We want a corded tracked robot that cleans a private pool on its own: it brushes and vacuums the floor, the walls and the waterline. Our customers have pools of up to 70 m², 12 m long and 3 m deep, and they're tired of pushing a vacuum pole. It should get through such a pool in two hours, catch dirt down to 100 microns, and hold at least 1.5 litres or 1 kg of wet debris. The owner has to be able to empty it without tools.

It runs from our poolside supply, which gives 27 V and 180 W, or 9 A for up to five seconds, and leaves about 24 V at the robot. Phone commands come down the same cable: 16 m long, floating, 8.5 mm thick, TPU jacket, four cores. Without the cable the robot must stay under 7 kg and fit a space of 450 x 450 x 260 mm. People will haul it out full of water by its front or by the cable, so allow 135 N on either. It needs IP68, must live with chlorine, sun and grit, and must keep fingers away from the pump.

We expect to build 30,000 a year. It's a middle-priced product, so cost counts, but not at the price of leaks and returns. We're a pool equipment maker with our own plastics and assembly lines and a toolroom. Around us we have the usual suppliers for rubber, foam, castings, sheet metal, machining, extrusion, springs, wire, circuit boards, motors and seals.

---

I start with the area. A 70 m² pool, 12 m long, has about 36 m of wall. At a mean depth of 2 m that adds 72 m², so 142 m² in all. A 226 mm brush moving at 0.21 m/s for 7,200 s sweeps 340 m². That is 2.4 passes, which leaves room for overlap and turning. The other cases are a wall climb, a jammed brush, and 135 N on the front or the cable.

**What stays dry, and where the dirt goes**

I could seal the whole hull. The tub alone encloses over 9 litres, though, and at the 7 kg limit it would float. So the hull floods, and only a small box is sealed, with the three motors and the board inside. Closed-cell floats trim the rest.

A filter behind a door in the floor would make the owner turn over a wet robot of about 6 kg. I take the dirt out from above: a lift-out basket under a hinged lid. The pump could stand over the basket, but the basket ends at 165 mm, and an 80 mm motor with its 54 mm shaft would bring that to 299 mm against 260. The pump therefore stands behind the basket, and the robot grows in length, where there is room.

Water enters a floor slot, lifts a flap, fills the basket and crosses its 100 micron mesh. The basket stands in a second frame, the well, with 60 micron mesh, which also catches what spills over the basket. The flap is acetal, heavier than water, so it sinks shut when the pump stops. The basket is 242 x 114 mm at the top, 216 x 57 mm at the floor and 111 mm deep, which gives about 2.1 litres.

**Holding on to a wall**

An axial impeller throws the water straight up, so its reaction presses the robot onto the surface. The motor gives 0.22 N m at 2,800 rpm, or 65 W. I estimate 15 m³/h, which is 4.2 kg/s. Through an annulus of 2,800 mm² the water moves at 1.5 m/s and pushes with 6 N. The robot displaces an estimated 5.6 litres and weighs 5.75 to 6.1 kg, so it is 1.5 to 5 N heavy in water. With a wet friction of 0.6 the jet alone holds 3.7 N. At the heavy end I depend on suction at the slot as well, and only a test will settle that. The floats therefore have to grow before release: 0.35 litres more, net of the foam's own weight, brings a 6.1 kg robot back to 1.5 N. A 5.75 kg one would then float, so the first robot, weighed under water, sets the amount. With 0.31 litres of foam in the robot, this more than doubles it, so its place has to be worked out too.

The tub's tail stays inside the tracks' sweep about the rear axle, and the skirt rises behind them. I estimate that the tracks keep the floor until the nose has climbed 72 degrees. After that the tail slides on the floor.

**Tracks and brush**

Each track has a planetary gear motor of 1.5 N m at 110 rpm. A pinion of 15 teeth drives an idler of 22 and a ring of 24 on the rear wheel, all module 2. That gives 69 rpm and, after losses, 2.2 N m. At the track's 29 mm pitch radius this is 76 N a side.

The brush could have its own motor, but that adds 409 g, another shaft seal and another lead. I drive it from the left front wheel through a lay gear, at 48/18 x 26/40 = 1.73 times wheel speed. An estimated 0.5 N m at the brush costs the left track 0.5 x 1.73 / 0.0435 = 20 N, and the robot's weight in water adds 5 N at most. The price is that the brush stops and reverses with the left track.

The current limit allows 3.5 N m at the rear wheel, or 146 N on the drive teeth. The pinion then sees 146 / (10 x 2 x 0.29) = 25 MPa, against acetal's yield of about 65. At the rated torque it is 16 MPa, and the teeth's life is still to be tested. If the brush jams, the lay gear's small teeth reach about 47 MPa, so the controller has to stop on motor current.

The tracks are endless TPU, stretched by 0.8 % onto fixed centres. There is no tensioner to clog, and no adjustment for wear either, so a life test has to show that worn tracks stay on. The wheels turn on HDPE bushes over hollow stubs of the glass-filled PP side plate. A stub held at one end would tilt under the track's pull, so two rails, a web and the side cover close the plate into a box beam. Only the idler's stub places the cover lengthwise. The other spigots lie in slots with 1 mm more each way, because two long mouldings in different plastics never shrink alike.

**The sealed box**

At 3 m the water presses on the cover's sealed 250 x 109 mm with 0.03 x 27,250 = 820 N. It presses inward, so it helps the gasket, and outside ribs stiffen the cover. Twelve screws squeeze a 3 mm EPDM cord to 2.4 mm. Each track shaft leaves through one lip seal, the pump shaft through two with grease between them. The motors' screws pass the wall with an O-ring under each head.

At its rated 3.4 A the pump motor takes 82 W and gives 65, so 17 W must leave as heat. A plastic mount would trap it. I mount the motor on a turned, anodised aluminium plate whose hub stands in the flow.

Both tracks at 1.5 A, the pump and the logic draw about 6.5 A. At the supply's 27 V that is 176 W.

**Hands, fingers and the cable**

The front grip is a 124 mm trough moulded into the chassis, so the pull enters the chassis without a screwed joint. At the other end, a TPU bend guard is moulded onto the cable over 42 mm. The bond carries 135 / (π x 8.5 x 42) = 0.12 MPa, and a clamp holds the guard, so the plug sees none of the pull. Deck screws stand on both sides of the cable's entry.

The grille's cells are 10 mm across, too small for a 12 mm test finger, but not for the 8.6 mm one for children, which would reach the impeller 46 mm down. They have to shrink below that. Sixteen vanes guard the impeller from below. A button frees the lid and two sprung studs raise it. The lid has no gasket, because suction draws its rim onto the well.

**Making it**

At 30,000 a year nearly every piece is injection moulded: ASA for the frame, deck, lid and pump cover, ABS for the chassis, glass-filled PP for the box and side plates, acetal for gears and wheels. Housing walls are mostly 2.5 mm, with 0.6 degrees of draft, or 1.1 on the tub and box. The filter frames are moulded onto die-cut polyester mesh, so there is no glued edge to lift. The motor box's two shaft seats are bored after moulding, since a drafted hole would not hold a seal. The brush tube is extruded PVC cut to length. Motors, seals, plugs and screws are bought.

**Assembly and service**

The motor unit is closed and air-tested first, then lowered into the chassis. The latch follows. Pump cover, hinge arms, deck and frame are joined upside down, so that the hinge pins lie in their forks, and go on as one. Then come the cable, the side plates with the brush between them, wheels, tracks and side covers, and last the hatch, lid and filters.

The cable changes with two screws and one plug, which a hand reaches once the well is out. The motor unit is slower: the running gear has to come off first. I accept that for a closed tub.

**Check against the brief**

- Size: met, 400 mm over the tracks, 381 mm long, 228 mm to the top of the bend guard.
- Mass under 7 kg: met, 5.75 kg planned; my sum of pieces is nearer 6.1 kg.
- 70 m² in two hours: met on paper at 2.4 passes; navigation, and the cable's reach in a 12 m pool, to be tested.
- Walls and waterline: missed until the floats have grown, since a 6.1 kg robot is 5 N heavy in water and the jet alone holds 3.7 N; to be tested after that.
- Debris: 2.1 litres, met. The basket's handle is laid out for 30 N, three times the weight of 1 kg, but its strength has yet to be worked out. 100 microns: met for water that enters by the floor slot.
- Emptying without tools: met.
- 180 W: not shown. It is 176 W while the pump keeps to its rated current, but nothing holds it there, so the controller has to cap the lasting total at 6.6 A. With the pump at its peak the draw is 8.5 A for a second, which relies on the supply's short overload.
- Phone commands: met, two of the cable's four cores carry them.
- 135 N on grip and cable: to be tested, above all the TPU bond.
- IP68: to be tested; the seals' squeeze is only calculated.
- Fingers: met for adults by the openings' sizes and by the hatch's cross-recessed screw, which only a screwdriver opens; missed for children until the grille's cells are smaller. The hatch lies right over the impeller and no switch stops the pump when it is off, so a fastener that a coin turns would miss this. Clearing hair from the impeller takes a screwdriver too, and the instructions have the owner unplug the supply first.
- Chlorine, sun and grit: to be tested; the ABS grip in the sun and the acetal in chlorine are the doubtful ones. If they fail, the chassis goes to ASA and the acetal parts need another plastic.
- 30,000 a year: the processes suit it; mould cavities and line time are to be worked out. Cost: not costed, which has to be done before release.

Two weak spots remain on the board. I estimate 130 °C of an allowed 150 at the motor bridges with both tracks held; that has to be measured in the closed box, and the bridges need more copper if it is higher. The gyroscope chip is near the end of its production, so one in full production has to replace it before release. Which one, and the wiring and software it needs, is still to be worked out. The model doesn't have the changes named here yet: it still has the smaller floats, the 10 mm cells and the old gyroscope chip, and neither the stop for a jammed brush nor the cap on the current.

design.py (build123d, millimetres) builds the pieces and their assembly, and ends with product, the parts list, where each made piece names the folder of its shop programs. Its other words: bodies: what moves as one, the first standing still; joins: how the copies of a body hold; joints: a tree, each at 0 in the pose drawn; after: joints that move first; holds_by: the pair that keeps a setting, or hand, or load; stops: copies that meet at the end of a range; couples: gears, screws, belts and cables; followers: pushed along until they touch; rolls: how it runs on the floor; springs: their two ends; cables: drawn only; order: each copy with the way it comes from, and how far; show: about six seconds of the product at work; comes_out: pulls right out; along: threaded on before the wire is fixed; yearly: how many are made in a year; spec: the ratings, loads, sizes and flows of such a product; drives: what moves each axis; tools: tool points with their payload. Part 1 of 4:

FILE: design.py
"""Tracked pool cleaning robot. x to the right, y to the rear, z up; the lid stands open."""

import math
from functools import cache

from build123d import *


# ---------------------------------------------------------------- moulding and screws
WALL = 2.5
RIB = 1.8
DRAFT = 0.6
SLOPE = math.tan(math.radians(DRAFT))
DEEP_DRAFT = 1.1  # on the walls of tub and motor box
SHUT_OFF = 4  # on the edges of windows, and wherever the halves of a mould shut on each other along the pull
SHUT_SLOPE = math.tan(math.radians(SHUT_OFF))
COVE, RIB_COVE = WALL / 2, 0.6  # radii of the inside corners between walls, and at the roots of ribs
GATE_POCKET = (10, 6, 0.8)  # in the deck, under the vestige of the pump cover's gate
BOSS_D, PILOT_D, CLEAR_D = 7.5, 2.8, 3.9  # tapping screw 3.5
BIG_BOSS_D, BIG_PILOT_D, BIG_CLEAR_D = 9, 3.3, 4.6  # tapping screw 4.2
SMALL_BOSS_D, SMALL_PILOT_D, SMALL_CLEAR_D = 6.5, 2.3, 3.2  # tapping screw 2.9

# ---------------------------------------------------------------- running gear
WIDTH = 400
TRACK_W = 41
TRACK_X = WIDTH / 2 - TRACK_W
WHEELBASE = 263
FRONT_Y = -140
REAR_Y = FRONT_Y + WHEELBASE
FRONT_R, REAR_R, BAND, TREAD = 42, 27.5, 3, 3  # at the middle of the band both wheels have the pitch of the track
AXLE_Z, REAR_Z = FRONT_R + BAND + TREAD, REAR_R + BAND + TREAD
SPAN = math.hypot(WHEELBASE, FRONT_R - REAR_R)  # along the line of the axles, which falls to the rear by TILT
TILT = math.degrees(math.atan2(FRONT_R - REAR_R, WHEELBASE))
FRONT_POCKETS, REAR_POCKETS, TRACK_RIBS = 12, 8, 33
TRACK_STRETCH = 1.5  # each end of the loop is moulded so much short of its wheel
LUG_H, LUG_W = 4, 6  # teeth inside the track
LUG_ROWS = ((11, 21), (24, 35))
GEAR_X, BACKLASH = 158, 0.3  # the gears lie inside the track's loop
DRIVE_MODULE, DRIVE_W, PINION_TEETH, IDLER_TEETH, REAR_TEETH = 2, 11, 15, 22, 24  # from the motor to the rear wheel
MODULE, GEAR_W, FRONT_TEETH, LAY_PINION_TEETH, LAY_TEETH, BRUSH_TEETH = 1.5, 8, 48, 18, 26, 40  # from the front wheel to the brush
PINION_RISE = 20  # degrees above the line of the axles
IDLER_AT = SPAN - DRIVE_MODULE * (REAR_TEETH + IDLER_TEETH) / 2
PINION_AT = IDLER_AT - DRIVE_MODULE * (IDLER_TEETH + PINION_TEETH) / 2 * math.cos(math.radians(PINION_RISE))
PINION_UP = DRIVE_MODULE * (IDLER_TEETH + PINION_TEETH) / 2 * math.sin(math.radians(PINION_RISE))
LAY_AT = MODULE * (FRONT_TEETH + LAY_PINION_TEETH) / 2
STUBS = (0, IDLER_AT, SPAN)
PLATE_X, PLATE_T, PLATE_INSET = 153, 3, 2  # side plates
PLATE_SCREWS = [(along, up) for along in (95, 135) for up in (-15, 15)]  # driven from outside, like the rear wheel's, which also holds the plate
PLATE_BOSS_H, STUB_WEB = 10.5, 20  # how far the chassis' bosses reach into the plate and into its rear stub
PLATE_RIM, PLATE_RIM_H = 2.6, 1.6
RAIL_INSET, RAIL_T, RAIL_SPAN, WEB_AT = 6, 1.6, (32, 160), 74  # two rails and a web join plate and cover to a box beam
WEB_SCREWS = [(WEB_AT, up) for up in (-21, 21)]
STUB_D, STUB_END_X, SPIGOT_L, BUSH_D, BUSH_FLANGE, PLAY = 22, 194.3, 5, 27, 1.7, 0.3
STUB_FLOAT, SCREW_FLOAT = 1, 0.6  # the idler's stub places the side cover; the other spigots, and the nearer screws, lie in slots with so much more room each way
WHEEL_W, HUB_W, THRUST_R = 37, 36, 18
PIN_D, PIN_END_X = 10, 166.5  # stub axle of the lay gear
PINION_HUB_D, PINION_BUSH, PINION_BUSH_X, BUSH_LAND = 14, (12, 14, 9, 20), 170, 3.4  # flanged bush 12 x 14 x 9, flange 20
COVER_X, COVER_INSET, COVER_SCREWS = 196.3, 2, [(LAY_AT, 0), (160, 0)]  # side covers
NOSE_X, NOSE_R, TAIL_X, TAIL_R = 125, 40, 133, 27
NOSE_SCREWS = [(34, up) for up in (-27.5, 27.5)]
INNER_GEAR_X = 143
JOURNAL_D, JOURNAL_END_X, BRUSH_BUSH_D, BRUSH_FLANGE_R, NOSE_BOSS_X, BUSH_KEY = 16, 123.5, 21, 13.5, 141, 3
HEX_AF, HEX_L, HUB_SOCKET = 12, 19, 10
BRUSH_HALF, BRUSH_R, FINS, FIN_T, SLOT_PITCH, SLOT_W, SLOT_DEPTH = 113, AXLE_Z + 0.5, 16, 2, 26, 5, 13  # the fins bend on the floor
TUBE_D, TUBE_WALL, BRUSH_HUB_R = 50, 2, 27

# ---------------------------------------------------------------- chassis
FLOOR_Z, SHELF_Z = 14, 150
TUB_HALF, TUB_FRONT_LOW, TUB_FRONT_HIGH, TUB_CORNERS = 149.5, -80, -109, (12, 38)  # the frame's inner wall covers its mouth all round
TAIL_SWEEP = REAR_Z - 2  # about the rear axle the tub stays inside the tracks, so that they keep the floor when the nose climbs
GRIP_HALF, GRIP_T, GRIP_Z, GRIP_RIB_X = 62, 17, 126, 57  # the carrying grip under the front rim
NOTCH_X, NOTCH_Y, NOTCH_Z = 130, -61.5, 83
INLET_Y, INLET_HALF, INLET_W, THROAT_Z = -41, 65.5, 25, 66
FRAME_SCREWS = [(s * x, y) for s in (-1, 1) for x, y in ((85, -145), (164, -62), (164, 38), (70, 176))]
FRAME_BOSS_Z = 158
DRAIN_X, DRAIN_Y, DRAIN_SIZE = 104, -24, (46, 52)
DRAIN_PLUGS = [(x, -21) for x in (-15, 0, 15)]
SCRAPER_Y, SCRAPER_HALF, SCRAPER_PLUGS = -19, 76, (-60, -20, 20, 60)
PLUG_D = 4

# ---------------------------------------------------------------- frame, deck and dome
DECK_Z, DECK_HALF, DECK_FRONT, DECK_REAR = 180, 148, -134, 162
DECK_CORNERS, DECK_BOW = (33, 45), 850
FRAME_HALF, FRAME_FRONT, FRAME_REAR, FRAME_CORNERS, FRAME_BOW = 182.5, -168, 195, (55, 58), 1150
SKIRT_FRONT_Z, SKIRT_REAR_Z = 2 * AXLE_Z + 6, 2 * REAR_Z + 6  # its lower edge follows the tracks
SKIRT_TAIL = (184, 143)  # behind them it rises to this y and z, clear of the floor at the foot of a wall
FRAME_PROFILE = [(0, SKIRT_REAR_Z), (0.45, 102), (1.2, 125), (2.7, 147), (5.7, 162), (11.5, 171.5), (20.5, 177), (35.5, 179.3)]  # inset, height
FRAME_RIM = FRAME_HALF - DECK_HALF
LEDGE_Z, FRAME_WALL = 168.5, 3.6  # the inner wall stands so far outside the deck
DECK_SCREWS = [(-100, -120), (100, -120), (-95, 150), (95, 150), (-44, 150)]  # one on each side of the cable's entry
DOME_H, CROWN_HALF, CROWN_FRONT, CROWN_REAR = 34, 62, 41, 131
TOP_Z = DECK_Z + DOME_H
LID_REAR, LIP_Y, HOOD_FRONT = 46, 42, 48
HOOD_SCREWS = [(-76, 57), (76, 57), (-100, 126), (100, 126), (-44, 138)]
HOOD_BOSS_Z = 191
FLOAT_AT, FLOAT_SIZE = (69, 91), (58, 50, 24)
ENTRY_AT, ENTRY_Z, ENTRY_D = (-74, 140), 194, 22  # the cable's entry, through which its plug passes
CLAMP_SIZE, CLAMP_SCREW_X, GUARD_NECK, GUARD_H = (43, 24, 4), 16.5, 14, 34
VENT_SIZE, LID_VENTS, HOOD_VENTS, FRAME_VENTS, DECK_VENTS = (10, 3.5), ((15, 22),), ((20, 134),), ((15, 170), (35, 170)), ((30, 140),)  # air leaves as it sinks
PUMP_Y, GRILLE_R, CELL_PITCH, CELL_WALL, GRILLE_DEPTH = 90, 31, 11.6, 1.8, 8
HATCH_HALF, HATCH_LONG, HATCH_CORNER, HATCH_SCREW_X = 56, 70, 9, -50  # only a screwdriver opens the hatch

# ---------------------------------------------------------------- lid and latch
HINGE_Y, HINGE_Z, LID_OPEN = 86, 188, 104
ARM_X, ARM_W, ARM_IN, ARM_OUT, ARM_HUB_R = 119, 22, 43, 52, 5.5
HINGE_PIN, PIN_WALL, PIN_SLOT = (4, 30), 0.5, 0.5  # light slotted spring pin ISO 13337
ARM_SCREW_R, ARM_SCREW_X, HINGE_GRIP = 48.5, 4.8, 0.03
ARM_SWEEP = LID_OPEN - 90
LID_PLATE_HALF, LID_PLATE_FRONT, LID_PLATE_REAR, LID_PLATE_Z, LID_PLATE_NOTCH_X = 93, -90, 0, 178, 82
LID_SCREW_X, LID_SCREW_Y, LID_BOSS_Z, LID_FLOAT_T, LID_RIB_Y = 61.5, -45, 187, 12, -42
TONGUE_HALF, TONGUE_Y, TONGUE_TIP, BARB_Z, BARB = 15.5, -126, 167.5, 171.8, 2.6
SLOT_HALF, SLOT_FRONT, SLOT_REAR = 16.2, -130, -122.8
BUTTON_Y, BUTTON_SIZE, BUTTON_FOOT, COLLAR_Z, BUTTON_TRAVEL = -150.5, (50, 18), 157, 160, 4
GUIDE_X, GUIDE_SIZE, GUIDE_END = 19, (2.4, 9), 135  # two blades guide the button in the chassis
ROCKER_Y, ROCKER_Z, ROCKER_PIN = TONGUE_Y - 1.5, 154, 4  # the latch rocks on pins right under the barb
ROCKER_BACK, ROCKER_TOP, HOOK_HALF, ROCKER_ARM_X = -131.5, 174.5, 10.5, (12, 15.5)
LATCH_TURN = math.degrees(math.asin(BUTTON_TRAVEL / (ROCKER_Y - BUTTON_Y)))
SPRING_POST_Y, LATCH_SPRING_Z, LATCH_ROOM = -150, 162, (52.6, -108.6)  # a wall of the deck parts this room from the suction
LIFTER_X, LIFTER_Y, LIFTER_D, LIFTER_TOP, LIFTER_COLLAR_Z, LIFTER_TRAVEL = 39, -122, 14.4, 184, 167.5, 4

# ---------------------------------------------------------------- filters
FILTER_Y, FILTER_WALL, MESH_T = -37, 2, 0.3
WELL_TOP, WELL_FOOT = (129, 68, DECK_Z), (119, 38, 44)  # inside: half length, half width, height
WELL_FLANGE, WELL_RIB_X, WELL_RIB_Z = 7, 56, 170
ARCH_HALF, ARCH_H, ARCH_Z, ARCH_FLANGE_HALF = 121, 33, 171.5, 106
BASKET_TOP, BASKET_FOOT = (121, 57, 165), (108, 28.5, 54)
MULLION_X, BAR = 53, 7
FLAP_Y, FLAP_Z, FLAP_HALF, FLAP_LONG, FLAP_OPEN, FLAP_TAB_X = -60, 75, 70, 35, 70, 38
INLET_SEAL_T, INLET_SEAL_W, INLET_SEAL_GRIP, INLET_FLARE = 1.5, 9, 0.7, 3
HANDLE_HALF, HANDLE_LEAN, HANDLE_WEB, HANDLE_TOP_Y, HANDLE_FOOT_Y = 76, 3, 10, (-31, -15), (-63, -37)
HANDLE_SCREW, HANDLE_SEAT = (81.5, -48), 63
HANDLE_Z = LID_PLATE_Z - 1  # the shut lid holds the basket down by its handle, against the inflow

# ---------------------------------------------------------------- motor unit
BOX_HALF, BOX_FRONT, BOX_REAR, BOX_CORNER, BOX_WALL, BOX_FLANGE = 125, 19, 128, 8, 3, 11.5
LID_Z, FLANGE_Z, BOX_TOP, TOWER_TOP, TOWER_HALF, TOWER_W = 27, 31, 86, 118, 45, 66
BOX_SCREWS = [(x, y) for x in (-100, -34, 34, 100) for y in (BOX_FRONT - 6.5, BOX_REAR + 6.5)] + [(s * (BOX_HALF + 6.5), y) for s in (-1, 1) for y in (68, 106)]
SIDE_FEET, REAR_FEET = [(-140, 14), (140, 14)], [(-67, 144.5), (67, 144.5)]
BOX_FEET = SIDE_FEET + REAR_FEET
GASKET_D, GASKET_SQUEEZED = 3, 2.4
MOTOR_X, GEARBOX_D, GEARBOX_L, CAN_L, MOTOR_BOSS, MOTOR_PCD = 120.8, 36, 39.5, 57, (21.95, 2.5), 28
SHAFT_D, SHAFT_FLAT, MOTOR_SHAFT_L, FLATS_AF, FLATS_L = 8, 3, 26, 5, 11.5
SEAT_D, SEAT_W, SEAT_END_X = 22, 7, 131.2  # shaft seal 8 x 22 x 7
PUMP_FACE_Z, PUMP_D, PUMP_L, PUMP_BOSS_D, PUMP_PCD, PUMP_SHAFT_L = 112, 52, 80, 20, 40, 54
PUMP_PLATE_D, PUMP_HUB_D, PUMP_HUB_H, PUMP_BORE = 49, 28, 22, 28.2
PUMP_RING, PUMP_GROOVE_D, PUMP_GROOVE_W, RING_LEAD, RING_LEAD_ANGLE = (25, 2), 25.1, 2.65, 1.7, 18  # O-ring 25 x 2 in the hub's groove, and its lead-in to ISO 3601-2
MACHINE_HEADS = {3: (5.6, 2.4), 4: (8, 3.1)}  # width and height of the ISO 7045 heads
SCREW_CORDS, SCREW_GROOVE_W, SCREW_GROOVE_H = {3: 0.8, 4: 1}, 1.25, 0.75  # the O-ring's cord under an M3 and an M4 sealing screw, and its groove in cords
DUCT_Z, DUCT_R, DUCT_GAP, DUCT_SCREWS = 143, 32, 1.5, [(x, y) for x in (-38, 38) for y in (-22, 22)]
IMPELLER_Z, IMPELLER_R, IMPELLER_H, BLADES, BLADE_PITCH = 150, 30.7, 18, 3, 56
CABLE_SOCKET_AT, CABLE_SOCKET_D, CABLE_PLUG_H, CABLE_D = (80, 100), 16, 44, 8.5  # panel thread M16 x 1.5
BOARD_AT, BOARD_Z, BOARD_SIZE, BOARD_CORNER, BOARD_T = (75, 92.5), 34, (84, 58), 3, 1.6
BOARD_SCREWS = [(x, y) for x in (-38, 38) for y in (-25, 25)]
SOCKETS = {"supply": (20, 22), "pump": (-24, 22), "left": (-26, -22), "right": (-10, -22)}  # JST VH, 3.96 pitch
SOCKET_WAYS = {"supply": 4, "pump": 3, "left": 2, "right": 2}  # the pump's middle way is empty, so that no other lead fits or works there
SOCKET_PITCH, SOCKET_H = 3.96, 16.5
DESICCANT_AT, DESICCANT_SIZE = (-62, 92), (50, 30, 19)


# ================================================================ sketches and small features
def cos(degrees):
    return math.cos(math.radians(degrees))


def sin(degrees):
    return math.sin(math.radians(degrees))


def on_axle_line(along, up=0):
    """y and z of a place that is measured from the front axle toward the rear one."""
    return FRONT_Y + along * cos(TILT) + up * sin(TILT), AXLE_Z - along * sin(TILT) + up * cos(TILT)


PINION_Y, PINION_Z = on_axle_line(PINION_AT, PINION_UP)


def outline(half, front, rear, corners, bow=None, z=0):
    """A plan with round corners (front, rear); bow is the radius of a bowed front."""
    r, back = corners if isinstance(corners, tuple) else (corners, corners)
    turn = math.degrees(math.asin((half - r) / (bow - r))) if bow else 0
    centre = front + bow - (bow - r) * cos(turn) if bow else front + r
    nose = Vector(half - r + r * sin(turn), centre - r * cos(turn), z)
    bend = Vector(half - r + r * sin(45), centre - r * cos(45), z)
    heel = Vector(half - back + back * sin(45), rear - back + back * cos(45), z)
    side, flank, tail = Vector(half, centre, z), Vector(half, rear - back, z), Vector(half - back, rear, z)
    left = lambda *points: [Vector(-p.X, p.Y, p.Z) for p in points]
    arc, line = Edge.make_three_point_arc, Edge.make_line
    first = arc(*left(nose), (0, front, z), nose) if bow else line(*left(nose), nose)
    return Face(Wire([first, arc(nose, bend, side), line(side, flank), arc(flank, heel, tail), line(tail, *left(tail)),
                      arc(*left(tail, heel, flank)), line(*left(flank, side)), arc(*left(side, bend, nose))]))


def pad(x, y, long, wide, corner, z=0):
    """A rounded rectangle about x, y."""
    return outline(long / 2, y - wide / 2, y + wide / 2, corner, z=z).translate((x, 0, 0))


def polygon(points, plane=Plane.XY):
    """A face that looks along the plane's normal."""
    clockwise = sum((b[0] - a[0]) * (b[1] + a[1]) for a, b in zip(points, [*points[1:], points[0]])) > 0
    return Face(Wire.make_polygon([plane.from_local_coords(p) for p in (points[::-1] if clockwise else points)]))


def polygon_bar(points, half):
    """A side view (y, z), carried from -half to half along x."""
    return Solid.extrude(polygon(points, Plane.YZ.offset(-half)), (2 * half, 0, 0))


def stadium(long, wide, x=0, y=0, z=0):
    with BuildSketch() as sketch:
        SlotOverall(long, wide)
    return sketch.face().translate((x, y, z))


def two_rounds(big, small, reach, z=0, start=0):
    """A belt's outline round two circles on x, at start and at reach."""
    angle = math.degrees(math.acos((big - small) / (reach - start)))
    a, b = (Vector(start + big * cos(angle), s * big * sin(angle), z) for s in (1, -1))
    c, d = (Vector(reach + small * cos(angle), s * small * sin(angle), z) for s in (1, -1))
    return Face(Wire([Edge.make_three_point_arc(a, (start - big, 0, z), b), Edge.make_line(b, d), Edge.make_three_point_arc(d, (reach + small, 0, z), c), Edge.make_line(c, a)]))


def prism(face, height, draft=DRAFT):
    """A level face raised (or sunk, if height is negative); it narrows toward its far end."""
    face = face if face.normal_at().Z * height > 0 else -face
    return Solid.extrude_taper(face, (0, 0, height), draft) if draft else Solid.extrude(face, (0, 0, height))


def block(x0, x1, y0, y1, z0, z1, draft=DRAFT):
    """A rib or pocket from its root at z0 to its tip at z1."""
    return prism(polygon([(x0, y0), (x1, y0), (x1, y1), (x0, y1)], Plane.XY.offset(z0)), z1 - z0, draft)


def rib(x0, x1, y0, y1, z0, z1):
    """The same, with its sizes at the tip."""
    grow = abs(z1 - z0) * SLOPE
    return block(min(x0, x1) - grow, max(x0, x1) + grow, min(y0, y1) - grow, max(y0, y1) + grow, z0, z1)


def window(x0, x1, y0, y1, z0, z1):
    """A notch from an edge at z0, with its sizes at its top, z1; its sides lean, so that the mould shuts on them."""
    grow = (z1 - z0) * SHUT_SLOPE
    return block(x0 - grow, x1 + grow, y0 - grow, y1 + grow, z0, z1, SHUT_OFF)


def cone(x, y, z0, z1, d0, d1):
    plane = Plane((x, y, z0), x_dir=(1, 0, 0), z_dir=(0, 0, z1 - z0))
    return Solid.make_cylinder(d0 / 2, abs(z1 - z0), plane) if d0 == d1 else Solid.make_cone(d0 / 2, d1 / 2, abs(z1 - z0), plane)


def post(x, y, z0, z1, d):
    """A boss, or the core pin of a bore, from its root at z0 to its tip at z1, where it is d across."""
    return cone(x, y, z0, z1, d + 2 * SLOPE * abs(z1 - z0), d)


def hole(x, y, z0, z1, d):
    return cone(x, y, z0, z1, d, d)


def floating(x, y, z0, z1, d, more):
    """A post drawn out each way along x to a slot's shape, with its width at the tip, z1."""
    wide = d + 2 * SLOPE * abs(z1 - z0)
    return prism(stadium(wide + 2 * more, wide, x, y, z0), z1 - z0)


def inside_corners(part, z=None):
    """The sharp inside corners of a piece; with z, those that lie level at that height."""
    sides, corners = {}, ShapeList()
    for face in part.faces():
        for edge in face.edges():
            sides.setdefault(edge, []).append((face, edge))
    for (face, edge), (other, _) in (pair for pair in sides.values() if len(pair) == 2):
        if z is None or all(abs((edge @ t).Z - z) < 0.01 for t in (0, 0.5, 1)):
            first, second = face.normal_at(edge @ 0.5), other.normal_at(edge @ 0.5)
            if first.get_angle(second) > 30 and first.cross(second).dot(edge % 0.5) < 0:
                corners.append(edge)
    return corners


def rooted(feature, z, radius):
    """What stands or hangs on a level face at z, with a radius at its root."""
    room = feature.bounding_box()
    back = z - math.copysign(20, room.center().Z - z)
    ground = block(room.min.X - 5, room.max.X + 5, room.min.Y - 5, room.max.Y + 5, z, back, 0)
    with BuildPart() as body:
        add([feature, ground])
        fillet(inside_corners(body.part, z), radius)
        add(ground, mode=Mode.SUBTRACT)
    return body.part


def pilot(x, y, mouth, floor, d):
    """The core hole of a tapping screw, with its lead-in."""
    way, wide = math.copysign(0.5, floor - mouth), d + 0.1
    return cone(x, y, mouth, floor, wide, wide - 2 * SLOPE * abs(floor - mouth)) + cone(x, y, mouth, mouth + way, d + 1, d)


def screw_cup(x, y, under, top):
    """A tower on a wall, and the pocket and hole from below in which a screw sits."""
    return post(x, y, under + 1, top, 12), post(x, y, under - 1, top - WALL, 7.8) + hole(x, y, under, top + 1, CLEAR_D)


def across(solid, y, z, side=1):
    """A feature drawn along z, laid along x on the right or left side."""
    return Plane((0, y, z), x_dir=(0, 1, 0), z_dir=(side, 0, 0)).location * solid


def saddle(d, x0, x1, y, z):
    """A slot along x for a pin of d, open upward."""
    return across(Solid.extrude(stadium(d + 12, d, 6, 0, x0).rotate(Axis.Z, 90), (0, 0, x1 - x0)), y, z)


def ring(*profile):
    """A solid of revolution about z from (radius, height) corners."""
    return Solid.revolve(polygon(profile, Plane.XZ), 360, Axis.Z)


def both(*solids):
    """Features of the right side, and their mirror images."""
    return [*solids, *(s.mirror(Plane.YZ) for s in solids)]


def vents(places, z0, z1):
    """Slots for air at these places and their mirror images."""
    return both(*[prism(stadium(*VENT_SIZE, x, y, z0), z1 - z0, 0) for x, y in places])


def around(solid, count, start=0):
    return [solid.rotate(Axis.Z, start + 360 * k / count) for k in range(count)]


def gear(teeth, z=0, module=MODULE, less=0):
    """An involute spur gear of 20 degrees, with a tooth on +x; less is taken off all round, for draft."""
    pitch = module * teeth / 2
    base, root, tip = pitch * cos(20), root_radius(teeth, module) - less, pitch + module - less
    involute = lambda r: math.degrees(math.tan(a := math.acos(min(base / r, 1))) - a)
    half = lambda r: 90 / teeth - math.degrees(BACKLASH / 4 / pitch + less / base) + involute(pitch) - involute(r)
    at = lambda r, a: Vector(r * cos(a), r * sin(a), z)
    foot, edges = max(base, root), []
    for k in range(teeth):
        a, b = 360 * k / teeth, 360 * (k + 1) / teeth
        rise, fall = ([at(r, a + s * half(r)) for r in (foot, pitch, tip)] for s in (-1, 1))
        edges += [Edge.make_three_point_arc(*rise), Edge.make_line(rise[2], fall[2]), Edge.make_three_point_arc(*fall[::-1])]
        edges.append(Edge.make_three_point_arc(fall[0], at(root, (a + b) / 2), at(foot, b - half(foot))) if foot > root
                     else Edge.make_line(fall[0], at(foot, b - half(foot))))
    return Face(Wire(edges))


def drafted_gear(teeth, z0, z1, module=DRIVE_MODULE):
    """A gear whose teeth are drafted from z0 to z1."""
    return Solid.make_loft([gear(teeth, z, module, SLOPE * abs(z - z0)).outer_wire() for z in (z0, z1)], ruled=True)


def root_radius(teeth, module=MODULE):
    return module * (teeth / 2 - 1.25)


def meshed(phase, teeth, other, bearing):
    """The angle of a gear with `other` teeth that stands at `bearing` from a gear turned by `phase`."""
    return bearing + 180 + 180 / other + (bearing - phase) * teeth / other


def hexagon(across_flats, z=0, x=0, y=0):
    return polygon([(x + across_flats / 2 / cos(30) * cos(60 * k), y + across_flats / 2 / cos(30) * sin(60 * k)) for k in range(6)], Plane.XY.offset(z))


# ================================================================ the outer skin
def frame_plan(inset, z):
    """The frame's plan runs from its own outline at the skirt to the deck's at the top."""
    share = inset / FRAME_RIM
    mix = lambda a, b: a + (b - a) * share
    return outline(mix(FRAME_HALF, DECK_HALF), mix(FRAME_FRONT, DECK_FRONT), mix(FRAME_REAR, DECK_REAR),
                   tuple(map(mix, FRAME_CORNERS, DECK_CORNERS)), mix(FRAME_BOW, DECK_BOW), z)


@cache
def frame_skin(depth=0.0):
    """The frame as a solid, depth under its outer face; a room reaches past the skirt."""
    curve, sections = Edge.make_spline(FRAME_PROFILE), []
    for k in range(18):
        p, t = curve @ (k / 17), curve % (k / 17)
        sections.append(frame_plan(p.X + depth * t.Y, p.Y - depth * t.X - (k == 0 and depth > 0)).outer_wire())
    return Solid.make_loft(sections)


@cache
def dome(depth=0.0):
    """Lid and pump cover as one solid, depth under their outer face; a room reaches under the deck's top."""
    sections = []
    for k in range(11):
        angle = 7 + 7.5 * k
        rise, run = (sin(angle) - sin(7)) / (sin(82) - sin(7)), (cos(7) - cos(angle)) / (cos(7) - cos(82))
        nose = run ** 0.78
        mix = lambda a, b, share=run: a + (b - a) * share
        sections.append(outline(mix(DECK_HALF - depth, CROWN_HALF), mix(DECK_FRONT + 1.4 * depth, CROWN_FRONT, nose), mix(DECK_REAR - depth, CROWN_REAR),
                                (mix(DECK_CORNERS[0] - depth, 34, nose) + 22 * sin(180 * nose), mix(DECK_CORNERS[1] - depth, 18)), mix(DECK_BOW, 400, nose),
                                mix(DECK_Z - 0.3 * depth, TOP_Z - depth, rise)).outer_wire())
    return Solid.make_loft(sections)


def deck_plan(inset, z):
    return outline(DECK_HALF - inset, DECK_FRONT + inset, DECK_REAR - inset, tuple(r - inset for r in DECK_CORNERS), DECK_BOW - inset, z)


def well_plan(grow, z):
    """The well's mouth, grown outward."""
    return pad(0, FILTER_Y, 2 * (WELL_TOP[0] + grow), 2 * (WELL_TOP[1] + grow), 14 + grow, z)


def arch(drop, y0, y1):
    """What lies under the arched rear rim of the well."""
    with BuildSketch(Plane.XZ.offset(-y1)) as sketch:
        with Locations((0, ARCH_Z)):
            Ellipse(ARCH_HALF - drop, ARCH_H - drop)
    return Solid.extrude(sketch.sketch.face(), (0, y0 - y1, 0))


def behind(y, z=DECK_Z - 2):
    """All of the dome behind a drafted face at y."""
    return block(-170, 170, y, 190, z, TOP_Z + 6)


# ================================================================ chassis and top
def tub(depth=0.0):
    """The chassis' tub, depth under its outer face; a room reaches over the shelf."""
    lean = (TUB_FRONT_HIGH - TUB_FRONT_LOW) / (SHELF_Z - FLOOR_Z)
    levels, rear = (FLOOR_Z + depth, SHELF_Z + 0.4 * depth), REAR_Y + TAIL_SWEEP - tub_side(REAR_Z) - 0.2
    plans = [outline(tub_side(z) - depth, TUB_FRONT_LOW + lean * (z - FLOOR_Z) + depth, rear + tub_side(z) - depth, tuple(r - depth for r in TUB_CORNERS), z=z) for z in levels]
    with BuildPart() as body:
        add(Solid.make_loft([p.outer_wire() for p in plans], ruled=True))
        fillet(body.edges().group_by(Axis.Z)[0], 6 - depth)
        add(both(block(NOTCH_X - depth, 190, -150, NOTCH_Y + depth, 0, NOTCH_Z + depth)), mode=Mode.SUBTRACT)  # room for the brush holders
        add(block(-190, 190, REAR_Y, 190, 0, REAR_Z, 0) - across(hole(0, 0, -200, 200, 2 * (TAIL_SWEEP - depth)), REAR_Y, REAR_Z), mode=Mode.SUBTRACT)
    return body.part


def tub_side(z):
    return TUB_HALF + math.tan(math.radians(DEEP_DRAFT)) * (z - FLOOR_Z)


def throat_plan(grow, z):
    """The plan of the inlet's throat at height z, grown outward; it narrows upward."""
    more = 2 * (grow + SLOPE * (THROAT_Z - z))
    return pad(0, INLET_Y, 2 * INLET_HALF + more, INLET_W + more, 5 + more / 2, z)


def throat(grow, z0, z1):
    return prism(throat_plan(grow, z0), z1 - z0)


def grip(depth=0.0):
    """The grip, a trough under the shelf, depth under its outer face; a room reaches over the shelf."""
    with BuildPart() as body:
        add(prism(pad(0, BUTTON_Y, 2 * (GRIP_HALF - depth), GRIP_T - 2 * depth, 7 - depth, SHELF_Z + 0.4 * depth), GRIP_Z - SHELF_Z + 0.6 * depth))
        fillet(body.edges().group_by(Axis.Z)[0], 6 - depth)
    return body.part


def guide_blade(play, z0, z1):
    """The button's right blade, with play all round; it narrows downward from the button's foot."""
    grow = play - SLOPE * (BUTTON_FOOT - z0)
    return prism(pad(GUIDE_X, BUTTON_Y, GUIDE_SIZE[0] + 2 * grow, GUIDE_SIZE[1] + 2 * grow, 0.7 + grow, z0), z1 - z0)


def spring_cradle(y0, y1, z0):
    """Two cheeks and a rib on which one end of the latch spring lies."""
    r = LATCH_SPRING["outer"] / 2
    return [*both(rib(r + 0.3, r + 1.9, y0, y1, z0, LATCH_SPRING_Z + 3)), rib(-0.8, 0.8, y0, y1, z0, LATCH_SPRING_Z - r)]


SIDE_BOSSES = [(*on_axle_line(*place), 15, PLATE_BOSS_H) for place in PLATE_SCREWS] + [(REAR_Y, REAR_Z, 24, STUB_WEB)]  # y, z, seat, height
ROCKER_LUG_X, ROCKER_LUG_TOP = ROCKER_ARM_X[1] + 2, ROCKER_Z + ROCKER_PIN / 2


@cache
def make_chassis():
    floor, under, top, trough = FLOOR_Z + WALL, SHELF_Z - WALL, SHELF_Z - 1, GRIP_Z + WALL - 1
    with BuildPart() as rim:  # it leads the frame's inner wall onto the shelf
        add(prism(deck_plan(-FRAME_WALL - 2, top), 4))
        add(prism(deck_plan(-FRAME_WALL - 0.1, top + 4.5), -5.5, 3), mode=Mode.SUBTRACT)
        add(block(-30, 30, -150, -120, top - 1, top + 5, 0), mode=Mode.SUBTRACT)
    with BuildPart() as guides:
        add(both(rib(GUIDE_X - 3, GUIDE_X + 3, BUTTON_Y - 7, BUTTON_Y + 7, GRIP_Z, BUTTON_FOOT - BUTTON_TRAVEL)))
        add(rib(-5, 5, SPRING_POST_Y - 1.8, SPRING_POST_Y - 0.03, trough, LATCH_SPRING_Z + 3))
        add(spring_cradle(SPRING_POST_Y - 1.8, SPRING_POST_Y + 3.6, trough))
        add(grip(WALL / 2) + block(-30, 30, -160, -140, top, DECK_Z, 0), mode=Mode.INTERSECT)
    with BuildPart() as chassis:
        add(tub())
        add(prism(outline(171, -158.5, 184, (48, 56), FRAME_BOW, SHELF_Z), -WALL))  # the shelf that carries frame and latch
        fillet(inside_corners(chassis.part, under), COVE)
        add([rim.part, grip(), rooted(grip(), under, COVE) & block(-70, 70, BUTTON_Y - 3, -130, under - 2, under, 0)])
        add(both(*[rooted(r, under, RIB_COVE) for r in (rib(104.2, 105.8, -148, -102, under + 0.5, under - 14), rib(GRIP_RIB_X - 1, GRIP_RIB_X + 1, BUTTON_Y, -100, under + 0.5, GRIP_Z + 4))]))
        for side in (-1, 1):  # bosses for the side plates, each in a diagonal cross of ribs
            for y, z, seat, high in SIDE_BOSSES:
                cross = around(rib(-seat / 2, seat / 2, -1, 1, TUB_HALF - 7, PLATE_X), 4, 45)[:2]
                add([across(feature, y, z, side) for feature in (*cross, post(0, 0, TUB_HALF - 2, PLATE_X + high, BIG_BOSS_D))])
        add([tub(WALL), grip(WALL)], mode=Mode.SUBTRACT)
        fillet(inside_corners(chassis.part).filter_by(lambda edge: (p := edge.center()).Z < NOTCH_Z + 5 and p.Y < NOTCH_Y + 3), COVE)
        add(throat(0, floor - 1, THROAT_Z - 4))
        add(prism(throat_plan(0, THROAT_Z - 4), 4, 20))  # the lead-in for well and basket
        fillet(inside_corners(chassis.part, floor), COVE)
        add([rib(-112, 112, y - 0.8, y + 0.8, floor - 1, floor + 3) for y in (0, 50, 88, 132)])
        fillet(inside_corners(chassis.part, floor), RIB_COVE)
        add([post(x, y, floor - 1, FLANGE_Z, BIG_BOSS_D) & tub(1) for x, y in BOX_FEET])
        # the button's guides, the post of the latch spring, the rocker's stop and lugs, and the lifters' seats with a cross that steadies each spring
        add(guides.part)
        add(rib(-8, 8, ROCKER_BACK + 0.15, ROCKER_BACK + 2.2, top, LATCH_SPRING_Z + 3))
        add(both(rib(ROCKER_LUG_X - 1.7, ROCKER_LUG_X + 1.7, ROCKER_Y - 4.5, ROCKER_Y + 4.5, top, ROCKER_LUG_TOP)))
        add(both(post(LIFTER_X, LIFTER_Y, top, LIFTER_FOOT - LIFTER_TRAVEL, 14)))
        add(both(post(LIFTER_X, LIFTER_Y, SHELF_Z + 12, SHELF_Z, 10)), mode=Mode.SUBTRACT)
        add(both(*[blade.translate((LIFTER_X, LIFTER_Y, 0)) for blade in around(rib(-3.2, 3.2, -0.6, 0.6, top, LIFTER_TOP - WALL - LIFTER_TRAVEL - 1), 4)[:2]]))
        add(both(guide_blade(0.2, BUTTON_FOOT, GRIP_Z - 1), saddle(ROCKER_PIN + 0.2, ROCKER_LUG_X - 2.5, ROCKER_LUG_X + 2.5, ROCKER_Y, ROCKER_Z + 0.1)), mode=Mode.SUBTRACT)
        add([hole(x, BUTTON_Y, GRIP_Z - 1, trough + 2, 3) for x in (-45, -11, 11, 45)], mode=Mode.SUBTRACT)  # the grip drains
        add(throat(-WALL, FLOOR_Z - 1, THROAT_Z + 1), mode=Mode.SUBTRACT)
        add([pilot(x, y, FLANGE_Z, floor + 2, BIG_PILOT_D) for x, y in BOX_FEET], mode=Mode.SUBTRACT)
        towers, pockets = zip(*[screw_cup(x, y, under, FRAME_BOSS_Z) for x, y in FRAME_SCREWS])
        add([rooted(tower, SHELF_Z, RIB_COVE) for tower in towers])
        add(pockets, mode=Mode.SUBTRACT)
        for side in (-1, 1):
            add([across(pilot(0, 0, PLATE_X + high, TUB_HALF, BIG_PILOT_D), y, z, side) for y, z, _, high in SIDE_BOSSES], mode=Mode.SUBTRACT)
            add(across(hole(0, 0, TUB_HALF - 4, PLATE_X + 1, PINION_HUB_D + 1.5), PINION_Y, PINION_Z, side), mode=Mode.SUBTRACT)
        with BuildSketch(Plane.XY.offset(FLOOR_Z - 1)):  # drains, and the holes of the rubber plugs
            with Locations(*[(x, DRAIN_Y + 4) for x in (-DRAIN_X, DRAIN_X)]):
                with GridLocations(10, 0, 4, 1):
                    SlotOverall(32, 6, rotation=90)
            with Locations(*[(s * DRAIN_X + x, DRAIN_Y + y) for s in (-1, 1) for x, y in DRAIN_PLUGS], *[(x, SCRAPER_Y) for x in SCRAPER_PLUGS]):
                Circle(PLUG_D / 2)
        extrude(amount=WALL + 2, mode=Mode.SUBTRACT)
    return chassis.part


def button_plan(grow, z):
    return stadium(BUTTON_SIZE[0] + 2 * grow, BUTTON_SIZE[1] + 2 * grow, 0, BUTTON_Y, z)


def frame_opening():
    """What the deck fills, from the ledge upward."""
    return prism(deck_plan(-0.5, DECK_Z + 2), LEDGE_Z - DECK_Z - 2)


def latch_gate():
    """Where the latch rocker and its spring pass the frame's inner wall and the button's collar."""
    rocker = window(0.3 - SLOT_HALF, SLOT_HALF - 0.3, -139.3, -130, SHELF_Z - 1, ROCKER_TOP + 0.3) & block(-30, 30, -139.3, -120, SHELF_Z - 1, DECK_Z)
    return rocker + window(-6.2, 6.2, -142, -138, SHELF_Z - 1, LATCH_SPRING_Z + 4.5)


def under_skirt():
    """All under the skirt's edge, which has a hand's room cut out before the grip."""
    edge = [(-250, SKIRT_FRONT_Z), (FRONT_Y, SKIRT_FRONT_Z), (REAR_Y - 8, SKIRT_REAR_Z), (REAR_Y + 8, SKIRT_REAR_Z), SKIRT_TAIL, (250, SKIRT_TAIL[1])]
    hand = polygon([(-GRIP_HALF - 16, 80), (GRIP_HALF + 16, 80), (GRIP_HALF, GRIP_Z + 3), (-GRIP_HALF, GRIP_Z + 3)], Plane.XZ.offset(150))
    return polygon_bar([*edge, (250, 0), (-250, 0)], 250) + Solid.extrude(hand.fillet_2d(14, hand.vertices().group_by(Axis.Z)[-1]), (0, -100, 0))


LATCH_ROOM_FRONT = DECK_FRONT + 1.7


@cache
def make_frame():
    with BuildPart() as inside:
        add(prism(button_plan(2.6, DECK_Z), COLLAR_Z - DECK_Z))
        add([post(x, y, DECK_Z, FRAME_BOSS_Z, BOSS_D - 0.3) for x, y in FRAME_SCREWS])
        add(frame_skin(WALL / 2), mode=Mode.INTERSECT)
    with BuildPart() as frame:
        add(frame_skin())
        add([frame_skin(WALL), under_skirt()], mode=Mode.SUBTRACT)
        add(prism(deck_plan(-FRAME_WALL, DECK_Z), SHELF_Z - DECK_Z) & frame_skin(WALL / 2))  # inner wall, which stands on the chassis' shelf and shuts the suction chamber
        fillet(inside_corners(frame.part), COVE)
        add(inside.part)
        add(frame_opening(), mode=Mode.SUBTRACT)
        add(prism(deck_plan(-0.7, SHELF_Z - 1), LEDGE_Z - WALL - SHELF_Z + 1), mode=Mode.SUBTRACT)
        fillet(inside_corners(frame.part, LEDGE_Z) + inside_corners(frame.part, LEDGE_Z - WALL), COVE)
        add(prism(outline(139, -114, 142, (14, 30), z=LEDGE_Z - 4), 6, 0), mode=Mode.SUBTRACT)  # leaves the ledge
        add(block(-LATCH_ROOM[0] - 1, LATCH_ROOM[0] + 1, LATCH_ROOM_FRONT - 0.3, -110, LEDGE_Z - 4, LEDGE_Z + 2, 0), mode=Mode.SUBTRACT)
        add([hole(*ENTRY_AT, LEDGE_Z - 4, LEDGE_Z + 2, ENTRY_D + 4), *vents(FRAME_VENTS, LEDGE_Z, DECK_Z)], mode=Mode.SUBTRACT)
        add([rib(x + dx - 0.8, x + dx + 0.8, y - 6, DECK_REAR + 1.5, LEDGE_Z - 1, SHELF_Z + 5) for x, y in DECK_SCREWS[2:] for dx in (-6.5, 6.5)])  # they lead the cable's pull from the ledge into the wall
        add(latch_gate(), mode=Mode.SUBTRACT)
        add(prism(button_plan(0.6, DECK_Z + 1), COLLAR_Z - DECK_Z - 1.5), mode=Mode.SUBTRACT)
        add(prism(button_plan(1.4, COLLAR_Z), 2.4, 25), mode=Mode.SUBTRACT)  # the button's lead-in
        add([pilot(x, y, FRAME_BOSS_Z, SHELF_Z + 22, PILOT_D) for x, y in FRAME_SCREWS], mode=Mode.SUBTRACT)
        add([hole(x, y, LEDGE_Z - 4, LEDGE_Z + 1, CLEAR_D) for x, y in DECK_SCREWS], mode=Mode.SUBTRACT)
    return frame.part


WELL_REAR = FILTER_Y + WELL_TOP[1]
LUG_X = [ARM_X + s * (ARM_W / 2 + 2.4) for s in (-1, 1)]  # the lugs that carry the hinge pins
FORK_TIP = HINGE_Z - 1  # the pins lie in saddles of these lugs, and in forks of the pump cover


def pin_saddle():
    return saddle(HINGE_PIN[0] + 0.2, LUG_X[0] - 3, LUG_X[1] + 3, HINGE_Y, HINGE_Z)


def arm_trough(depth):
    """The trough in which the right hinge arm swings, depth under its outer face; it keeps the arm's slot from the suction."""
    half, r = ARM_W / 2 + 0.35 + RIB - depth, ARM_OUT + 1 + RIB - depth
    sides = rib(ARM_X - half, ARM_X + half, WELL_REAR + 2.4 - 4 * depth, HINGE_Y + 21 - depth, DECK_Z - 1 + depth, HINGE_Z - r - 1)
    with BuildPart() as trough:
        add(sides & across(hole(0, 0, ARM_X - 20, ARM_X + 20, 2 * r), HINGE_Y, HINGE_Z))
        fillet(trough.edges().filter_by(lambda edge: edge.center().Z < LEDGE_Z), 1.5 * RIB - depth)
    return trough.part


def gate_pocket(grow=0):
    wide, long, deep = GATE_POCKET
    return prism(pad(0, LIP_Y + 1, wide + 2 * grow, long + 2 * grow, 2, DECK_Z + 1), -1 - deep - grow)

@cache
def make_deck():
    under, seat, rear = DECK_Z - WALL, DECK_Z - FILTER_WALL, WELL_REAR + FILTER_WALL + 0.8
    room_x, room_y, sole = *LATCH_ROOM, SHELF_Z + 0.1
    with BuildPart() as deck:
        add(prism(deck_plan(0, DECK_Z), LEDGE_Z - DECK_Z))
        chamfer(deck.edges().group_by(Axis.Z)[0], 0.7)  # it leads into the frame, and clears the radius at its ledge
        add(prism(deck_plan(2.3, LEDGE_Z - 1), under - LEDGE_Z + 1), mode=Mode.SUBTRACT)
        fillet(inside_corners(deck.part), COVE)
        add(rooted(prism(well_plan(WELL_FLANGE + 2.6, under + 1), seat - WALL - under - 1) & block(-150, 150, -130, rear + 2, 170, 182, 0), under, COVE))
        add([rooted(post(x, y, under + 1, LEDGE_Z, BOSS_D), under, RIB_COVE) for x, y in DECK_SCREWS])
        add(both(post(LIFTER_X, LIFTER_Y, under + 1, LIFTER_COLLAR_Z, LIFTER_D + 4)))
        add([rib(-room_x, room_x, room_y - 1.3, room_y, under + 1, sole), *both(rib(room_x - 1.3, room_x, LATCH_ROOM_FRONT + 0.3, room_y, under + 1, sole))])
        add(rooted(rib(-room_x, room_x, room_y - 1.3, room_y, under + 1, sole), seat - WALL, RIB_COVE))
        add(both(prism(pad(*FLOAT_AT, FLOAT_SIZE[0] + 3.4, FLOAT_SIZE[1] + 3.4, 6.5, DECK_Z - 1), 7)))  # fences that grip the floats
        add(both(prism(pad(*FLOAT_AT, FLOAT_SIZE[0] - 0.6, FLOAT_SIZE[1] - 0.6, 4.6, DECK_Z + 7), -7)), mode=Mode.SUBTRACT)
        fillet(inside_corners(deck.part, DECK_Z), RIB_COVE)
        add(both(*[rib(x - 1.4, x + 1.4, HINGE_Y - 7, HINGE_Y + 7, DECK_Z - 1, FORK_TIP - 0.1) for x in LUG_X]))
        add(both(pin_saddle()), mode=Mode.SUBTRACT)
        add(prism(well_plan(FILTER_WALL + 0.5, DECK_Z + 1), -6, 0), mode=Mode.SUBTRACT)
        add(both(arm_trough(0), rooted(arm_trough(0), under, RIB / 2) & block(0, 150, rear, 150, 170, 182, 0)))
        add(prism(well_plan(WELL_FLANGE + 0.4, DECK_Z + 1), seat - DECK_Z - 1, 0) & block(-150, 150, -130, rear, 170, 182, 0), mode=Mode.SUBTRACT)
        add(both(arm_trough(RIB), hole(ARM_X, HINGE_Y, HINGE_Z - ARM_OUT - 5, HINGE_Z - ARM_OUT, 2.5)), mode=Mode.SUBTRACT)
        add(both(block(ARM_X - ARM_W / 2 - 0.9, ARM_X + ARM_W / 2 + 0.9, WELL_REAR, WELL_REAR + 5, DECK_Z + 1, seat, 0)), mode=Mode.SUBTRACT)
        add(both(rib(ROCKER_LUG_X - 0.2, ROCKER_LUG_X + 1.4, LATCH_ROOM_FRONT + 0.3, ROCKER_Y + 3, under + 1, ROCKER_LUG_TOP + 0.05)))  # over the rocker's pins
        add([block(-SLOT_HALF, SLOT_HALF, SLOT_FRONT, SLOT_REAR, under - 1, DECK_Z + 1, 0), gate_pocket()], mode=Mode.SUBTRACT)
        add(block(-HOOK_HALF - 1, HOOK_HALF + 1, DECK_FRONT - 2, DECK_FRONT + 3.4, LEDGE_Z - 1, ROCKER_TOP + 0.3), mode=Mode.SUBTRACT)
        add(both(post(LIFTER_X, LIFTER_Y, LIFTER_COLLAR_Z - 1, DECK_Z + 1, LIFTER_D + 0.5)), mode=Mode.SUBTRACT)
        add(both(cone(LIFTER_X, LIFTER_Y, LIFTER_COLLAR_Z, LIFTER_COLLAR_Z + 1, LIFTER_D + 1.7, LIFTER_D + 0.5)), mode=Mode.SUBTRACT)
        add([pilot(x, y, LEDGE_Z, under + 0.3, PILOT_D) for x, y in DECK_SCREWS], mode=Mode.SUBTRACT)
        towers, pockets = zip(*[screw_cup(x, y, under, HOOD_BOSS_Z) for x, y in HOOD_SCREWS])
        add(towers)
        add(pockets, mode=Mode.SUBTRACT)
        add([hole(0, PUMP_Y, under - 1, DECK_Z + 1, 2 * DUCT_R + 4.6), hole(*ENTRY_AT, under - 1, DECK_Z + 1, ENTRY_D + 0.6), *vents(DECK_VENTS, under - 1, DECK_Z + 1)], mode=Mode.SUBTRACT)
    return deck.part


def hatch_plan(grow, z):
    return pad(0, PUMP_Y, 2 * (HATCH_HALF + grow), HATCH_LONG + 2 * grow, HATCH_CORNER + grow, z)


HATCH_SEAT, HATCH_BOSS_Z = TOP_Z - WALL, DECK_Z + FLOAT_SIZE[2] + 0.5  # the boss of the hatch's screw ends over the float
LEVER_Z = HINGE_Z + ARM_HUB_R + SLOPE * (HINGE_Y - HOOD_FRONT) * ARM_IN / (ARM_IN + 3)  # the open lid's arms bear on the pump cover at this height


def hood_room(depth):
    """The pump cover as a solid, depth under its outer face, with the lip that lies under the lid's edge."""
    return (dome(depth) & behind(HOOD_FRONT + depth)) + (dome(depth + 3) & behind(LIP_Y + depth) & block(-ARCH_FLANGE_HALF + depth, ARCH_FLANGE_HALF - depth, 0, 70, DECK_Z - 2, TOP_Z))


def arm_notches():
    return both(window(ARM_X - ARM_W / 2 - 0.6, ARM_X + ARM_W / 2 + 0.6, HOOD_FRONT, HOOD_FRONT + 8, DECK_Z - 1, LEVER_Z))


def tab_notch():
    """Room in the ledge for the hatch's tab"""
    return block(HATCH_HALF - 7, HATCH_HALF + 6, PUMP_Y - 10.4, PUMP_Y + 10.4, HATCH_SEAT - WALL - 1, HATCH_SEAT)


def entry_recess(grow, z):
    """The recess for the cable clamp from z upward, grown outward"""
    plan = stadium(CLAMP_SIZE[0] + 1.2 + 2 * grow, CLAMP_SIZE[1] + 1.2 + 2 * grow, *ENTRY_AT, TOP_Z + 1)
    return prism(plan, z - TOP_Z - 1)


CLAMP_SCREWS = [(ENTRY_AT[0] + x, ENTRY_AT[1]) for x in (-CLAMP_SCREW_X, CLAMP_SCREW_X)]


@cache
def make_pump_cover():
    with BuildPart() as inside:
        add([post(x, y, TOP_Z, HOOD_BOSS_Z, BOSS_D - 0.5) for x, y in HOOD_SCREWS])
        add(both(*[rib(x - 1.2, x + 1.2, HINGE_Y - 6, HINGE_Y + 6, TOP_Z, FORK_TIP) for x in LUG_X]))  # forks of the hinge pins
        add(both(pin_saddle().mirror(Plane.XY.offset(HINGE_Z))), mode=Mode.SUBTRACT)
        add(both(rib(FLOAT_AT[0] - 0.8, FLOAT_AT[0] + 0.8, FLOAT_AT[1] - 18, FLOAT_AT[1] + 18, TOP_Z, DECK_Z + FLOAT_SIZE[2])))
        add(prism(hatch_plan(2.8, TOP_Z), HATCH_SEAT - WALL - TOP_Z))
        add([entry_recess(2, ENTRY_Z - WALL), *(post(x, y, ENTRY_Z - 1, DECK_Z + 2, BOSS_D) for x, y in CLAMP_SCREWS)])
        add(dome(WALL / 2), mode=Mode.INTERSECT)
    with BuildPart() as cover:
        add(hood_room(0))
        add(block(-170, 170, 0, 190, DECK_Z - 5, DECK_Z, 0), mode=Mode.SUBTRACT)
        add(hood_room(WALL), mode=Mode.SUBTRACT)
        add([inside.part, post(*ENTRY_AT, ENTRY_Z - 1, DECK_Z, ENTRY_D + 4.6)])  # the entry's tube stands on the deck
        add(prism(hatch_plan(0.4, TOP_Z + 1), HATCH_SEAT - TOP_Z - 1, 0), mode=Mode.SUBTRACT)
        add([prism(pad(0, PUMP_Y, 100, 58, 6, TOP_Z), -8, 0), hole(0, PUMP_Y, TOP_Z - 8, TOP_Z, 2 * GRILLE_R + 5.2)], mode=Mode.SUBTRACT)
        add(prism(pad(-HATCH_HALF - 0.5, PUMP_Y - 20, 3.4, 7, 1.5, TOP_Z + 1), -3, 0), mode=Mode.SUBTRACT)  # to prise the hatch up
        add([tab_notch(), *arm_notches()], mode=Mode.SUBTRACT)
        add(prism(polygon([(-47, HOOD_FRONT - 0.3), (-41, LIP_Y + 1.5), (41, LIP_Y + 1.5), (47, HOOD_FRONT - 0.3)], Plane.XY.offset(TOP_Z)), -3.9, 0), mode=Mode.SUBTRACT)  # recess in the lip
        add([entry_recess(0, ENTRY_Z), post(*ENTRY_AT, DECK_Z - 1, ENTRY_Z + 1, ENTRY_D), *vents(HOOD_VENTS, HATCH_SEAT - WALL, TOP_Z + 1)], mode=Mode.SUBTRACT)
        add([pilot(x, y, ENTRY_Z, DECK_Z + 3.5, PILOT_D) for x, y in CLAMP_SCREWS], mode=Mode.SUBTRACT)
        add(post(HATCH_SCREW_X, PUMP_Y, HATCH_SEAT, HATCH_BOSS_Z, BOSS_D))
        add(pilot(HATCH_SCREW_X, PUMP_Y, HATCH_SEAT, HATCH_BOSS_Z - 1, PILOT_D), mode=Mode.SUBTRACT)
        add([pilot(x, y, HOOD_BOSS_Z, TOP_Z, PILOT_D) & dome(WALL - 0.3) for x, y in HOOD_SCREWS], mode=Mode.SUBTRACT)
    return cover.part


@cache
def make_hatch():
    seat = HATCH_SEAT - TOP_Z
    with BuildPart() as hatch:  # the origin is the grille's middle, on top
        add(prism(hatch_plan(0, seat).translate((0, -PUMP_Y, 0)), WALL))
        fillet(hatch.edges().group_by(Axis.Z)[-1], 0.6)
        add(post(0, 0, seat + 1, -GRILLE_DEPTH, 2 * GRILLE_R + 4))
        add(block(HATCH_HALF - 2.6, HATCH_HALF, -10, 10, seat, seat - 2.1, 0))  # a tab under the cover
        add(block(HATCH_HALF - 2.6, HATCH_HALF + 3.5, -10, 10, seat - 0.1, seat - 2.1, 0))
        mouth = Face(Wire.make_circle(GRILLE_R, Plane.XY.offset(-GRILLE_DEPTH)))
        for column in range(-3, 4):
            for row in range(-3, 4):
                x, y = column * CELL_PITCH * cos(30), (row + column % 2 / 2) * CELL_PITCH
                if math.hypot(x, y) < GRILLE_R + 2:
                    add(prism((hexagon(CELL_PITCH - CELL_WALL + 0.2, -GRILLE_DEPTH, x, y) & mouth).faces()[0], GRILLE_DEPTH + 0.5), mode=Mode.SUBTRACT)
        add(hole(HATCH_SCREW_X, 0, seat - 1, 1, CLEAR_D), mode=Mode.SUBTRACT)
    return hatch.part


GUARD_COLLAR = 8


def guard_cable(more=0):
    """The stretch of cable in the bend guard, with so much more at each end."""
    return hole(0, 0, -GUARD_COLLAR - more, GUARD_H + more, CABLE_D)


@cache
def make_bend_guard():
    r, neck, lip = ENTRY_D / 2 - 0.2, CLAMP_SIZE[2], CLAMP_SIZE[2] + 3
    with BuildPart() as guard:  # it is moulded onto the cable, fuses to its TPU jacket and takes its pull; the origin is on the collar that bears under the clamp
        add(ring((0, -GUARD_COLLAR), (r - 1, -GUARD_COLLAR), (r, 1 - GUARD_COLLAR), (r, 0), (0, 0)))
        add(prism(hexagon(GUARD_NECK), neck, 0))  # its flats hold the cable against twisting
        add(ring((0, neck), (r - 1, neck), (r - 1, lip - 1), (8, lip), (CABLE_D / 2 + 1.2, GUARD_H), (0, GUARD_H)))
        add([ring((6, z), (9, z - 0.2), (9, z + 1.7), (6, z + 1.5)) for z in (lip + 3, lip + 8, lip + 13)], mode=Mode.SUBTRACT)
        add(guard_cable(), mode=Mode.SUBTRACT)
    return guard.part


@cache
def make_cable_clamp():
    with BuildPart() as clamp:  # a fork round the bend guard's neck
        add(prism(stadium(*CLAMP_SIZE[:2]), CLAMP_SIZE[2]))
        fork = hexagon(GUARD_NECK - 0.2, -1).rotate(Axis.Z, 90) + pad(0, 10, GUARD_NECK - 0.2, 20, 0.1, -1)
        add(prism(fork.faces()[0], CLAMP_SIZE[2] + 2), mode=Mode.SUBTRACT)
        add([hole(x, 0, -1, CLAMP_SIZE[2] + 1, CLEAR_D) for x in (-CLAMP_SCREW_X, CLAMP_SCREW_X)], mode=Mode.SUBTRACT)
    return clamp.part


@cache
def make_float():
    with BuildPart() as foam:
        add(prism(pad(0, 0, *FLOAT_SIZE[:2], 5), FLOAT_SIZE[2], 2))
        fillet(foam.edges().group_by(Axis.Z)[-1], 3)
    return foam.part


# ================================================================ lid and latch, drawn shut
LID_EDGE_Z = DECK_Z + 0.3
LID_LAND = 0.7  # the shallow front ends in a land, where a feather edge would not fill
LID_PLATE_TOP, LID_FLOAT_TOP = LID_PLATE_Z + 7, LID_PLATE_Z + FILTER_WALL + LID_FLOAT_T
ARM_SCREWS = [(s * ARM_X + x, HINGE_Y - ARM_SCREW_R) for s in (-1, 1) for x in (-ARM_SCREW_X, ARM_SCREW_X)]

RIM_RIBS = [(x, FILTER_Y - WELL_TOP[1] + y) for x, y in ((-121, 1.3), (0, 0), (121, 1.3))]


def behind_lid():
    return block(-170, 170, LID_REAR, 190, TOP_Z + 6, DECK_Z - 2)
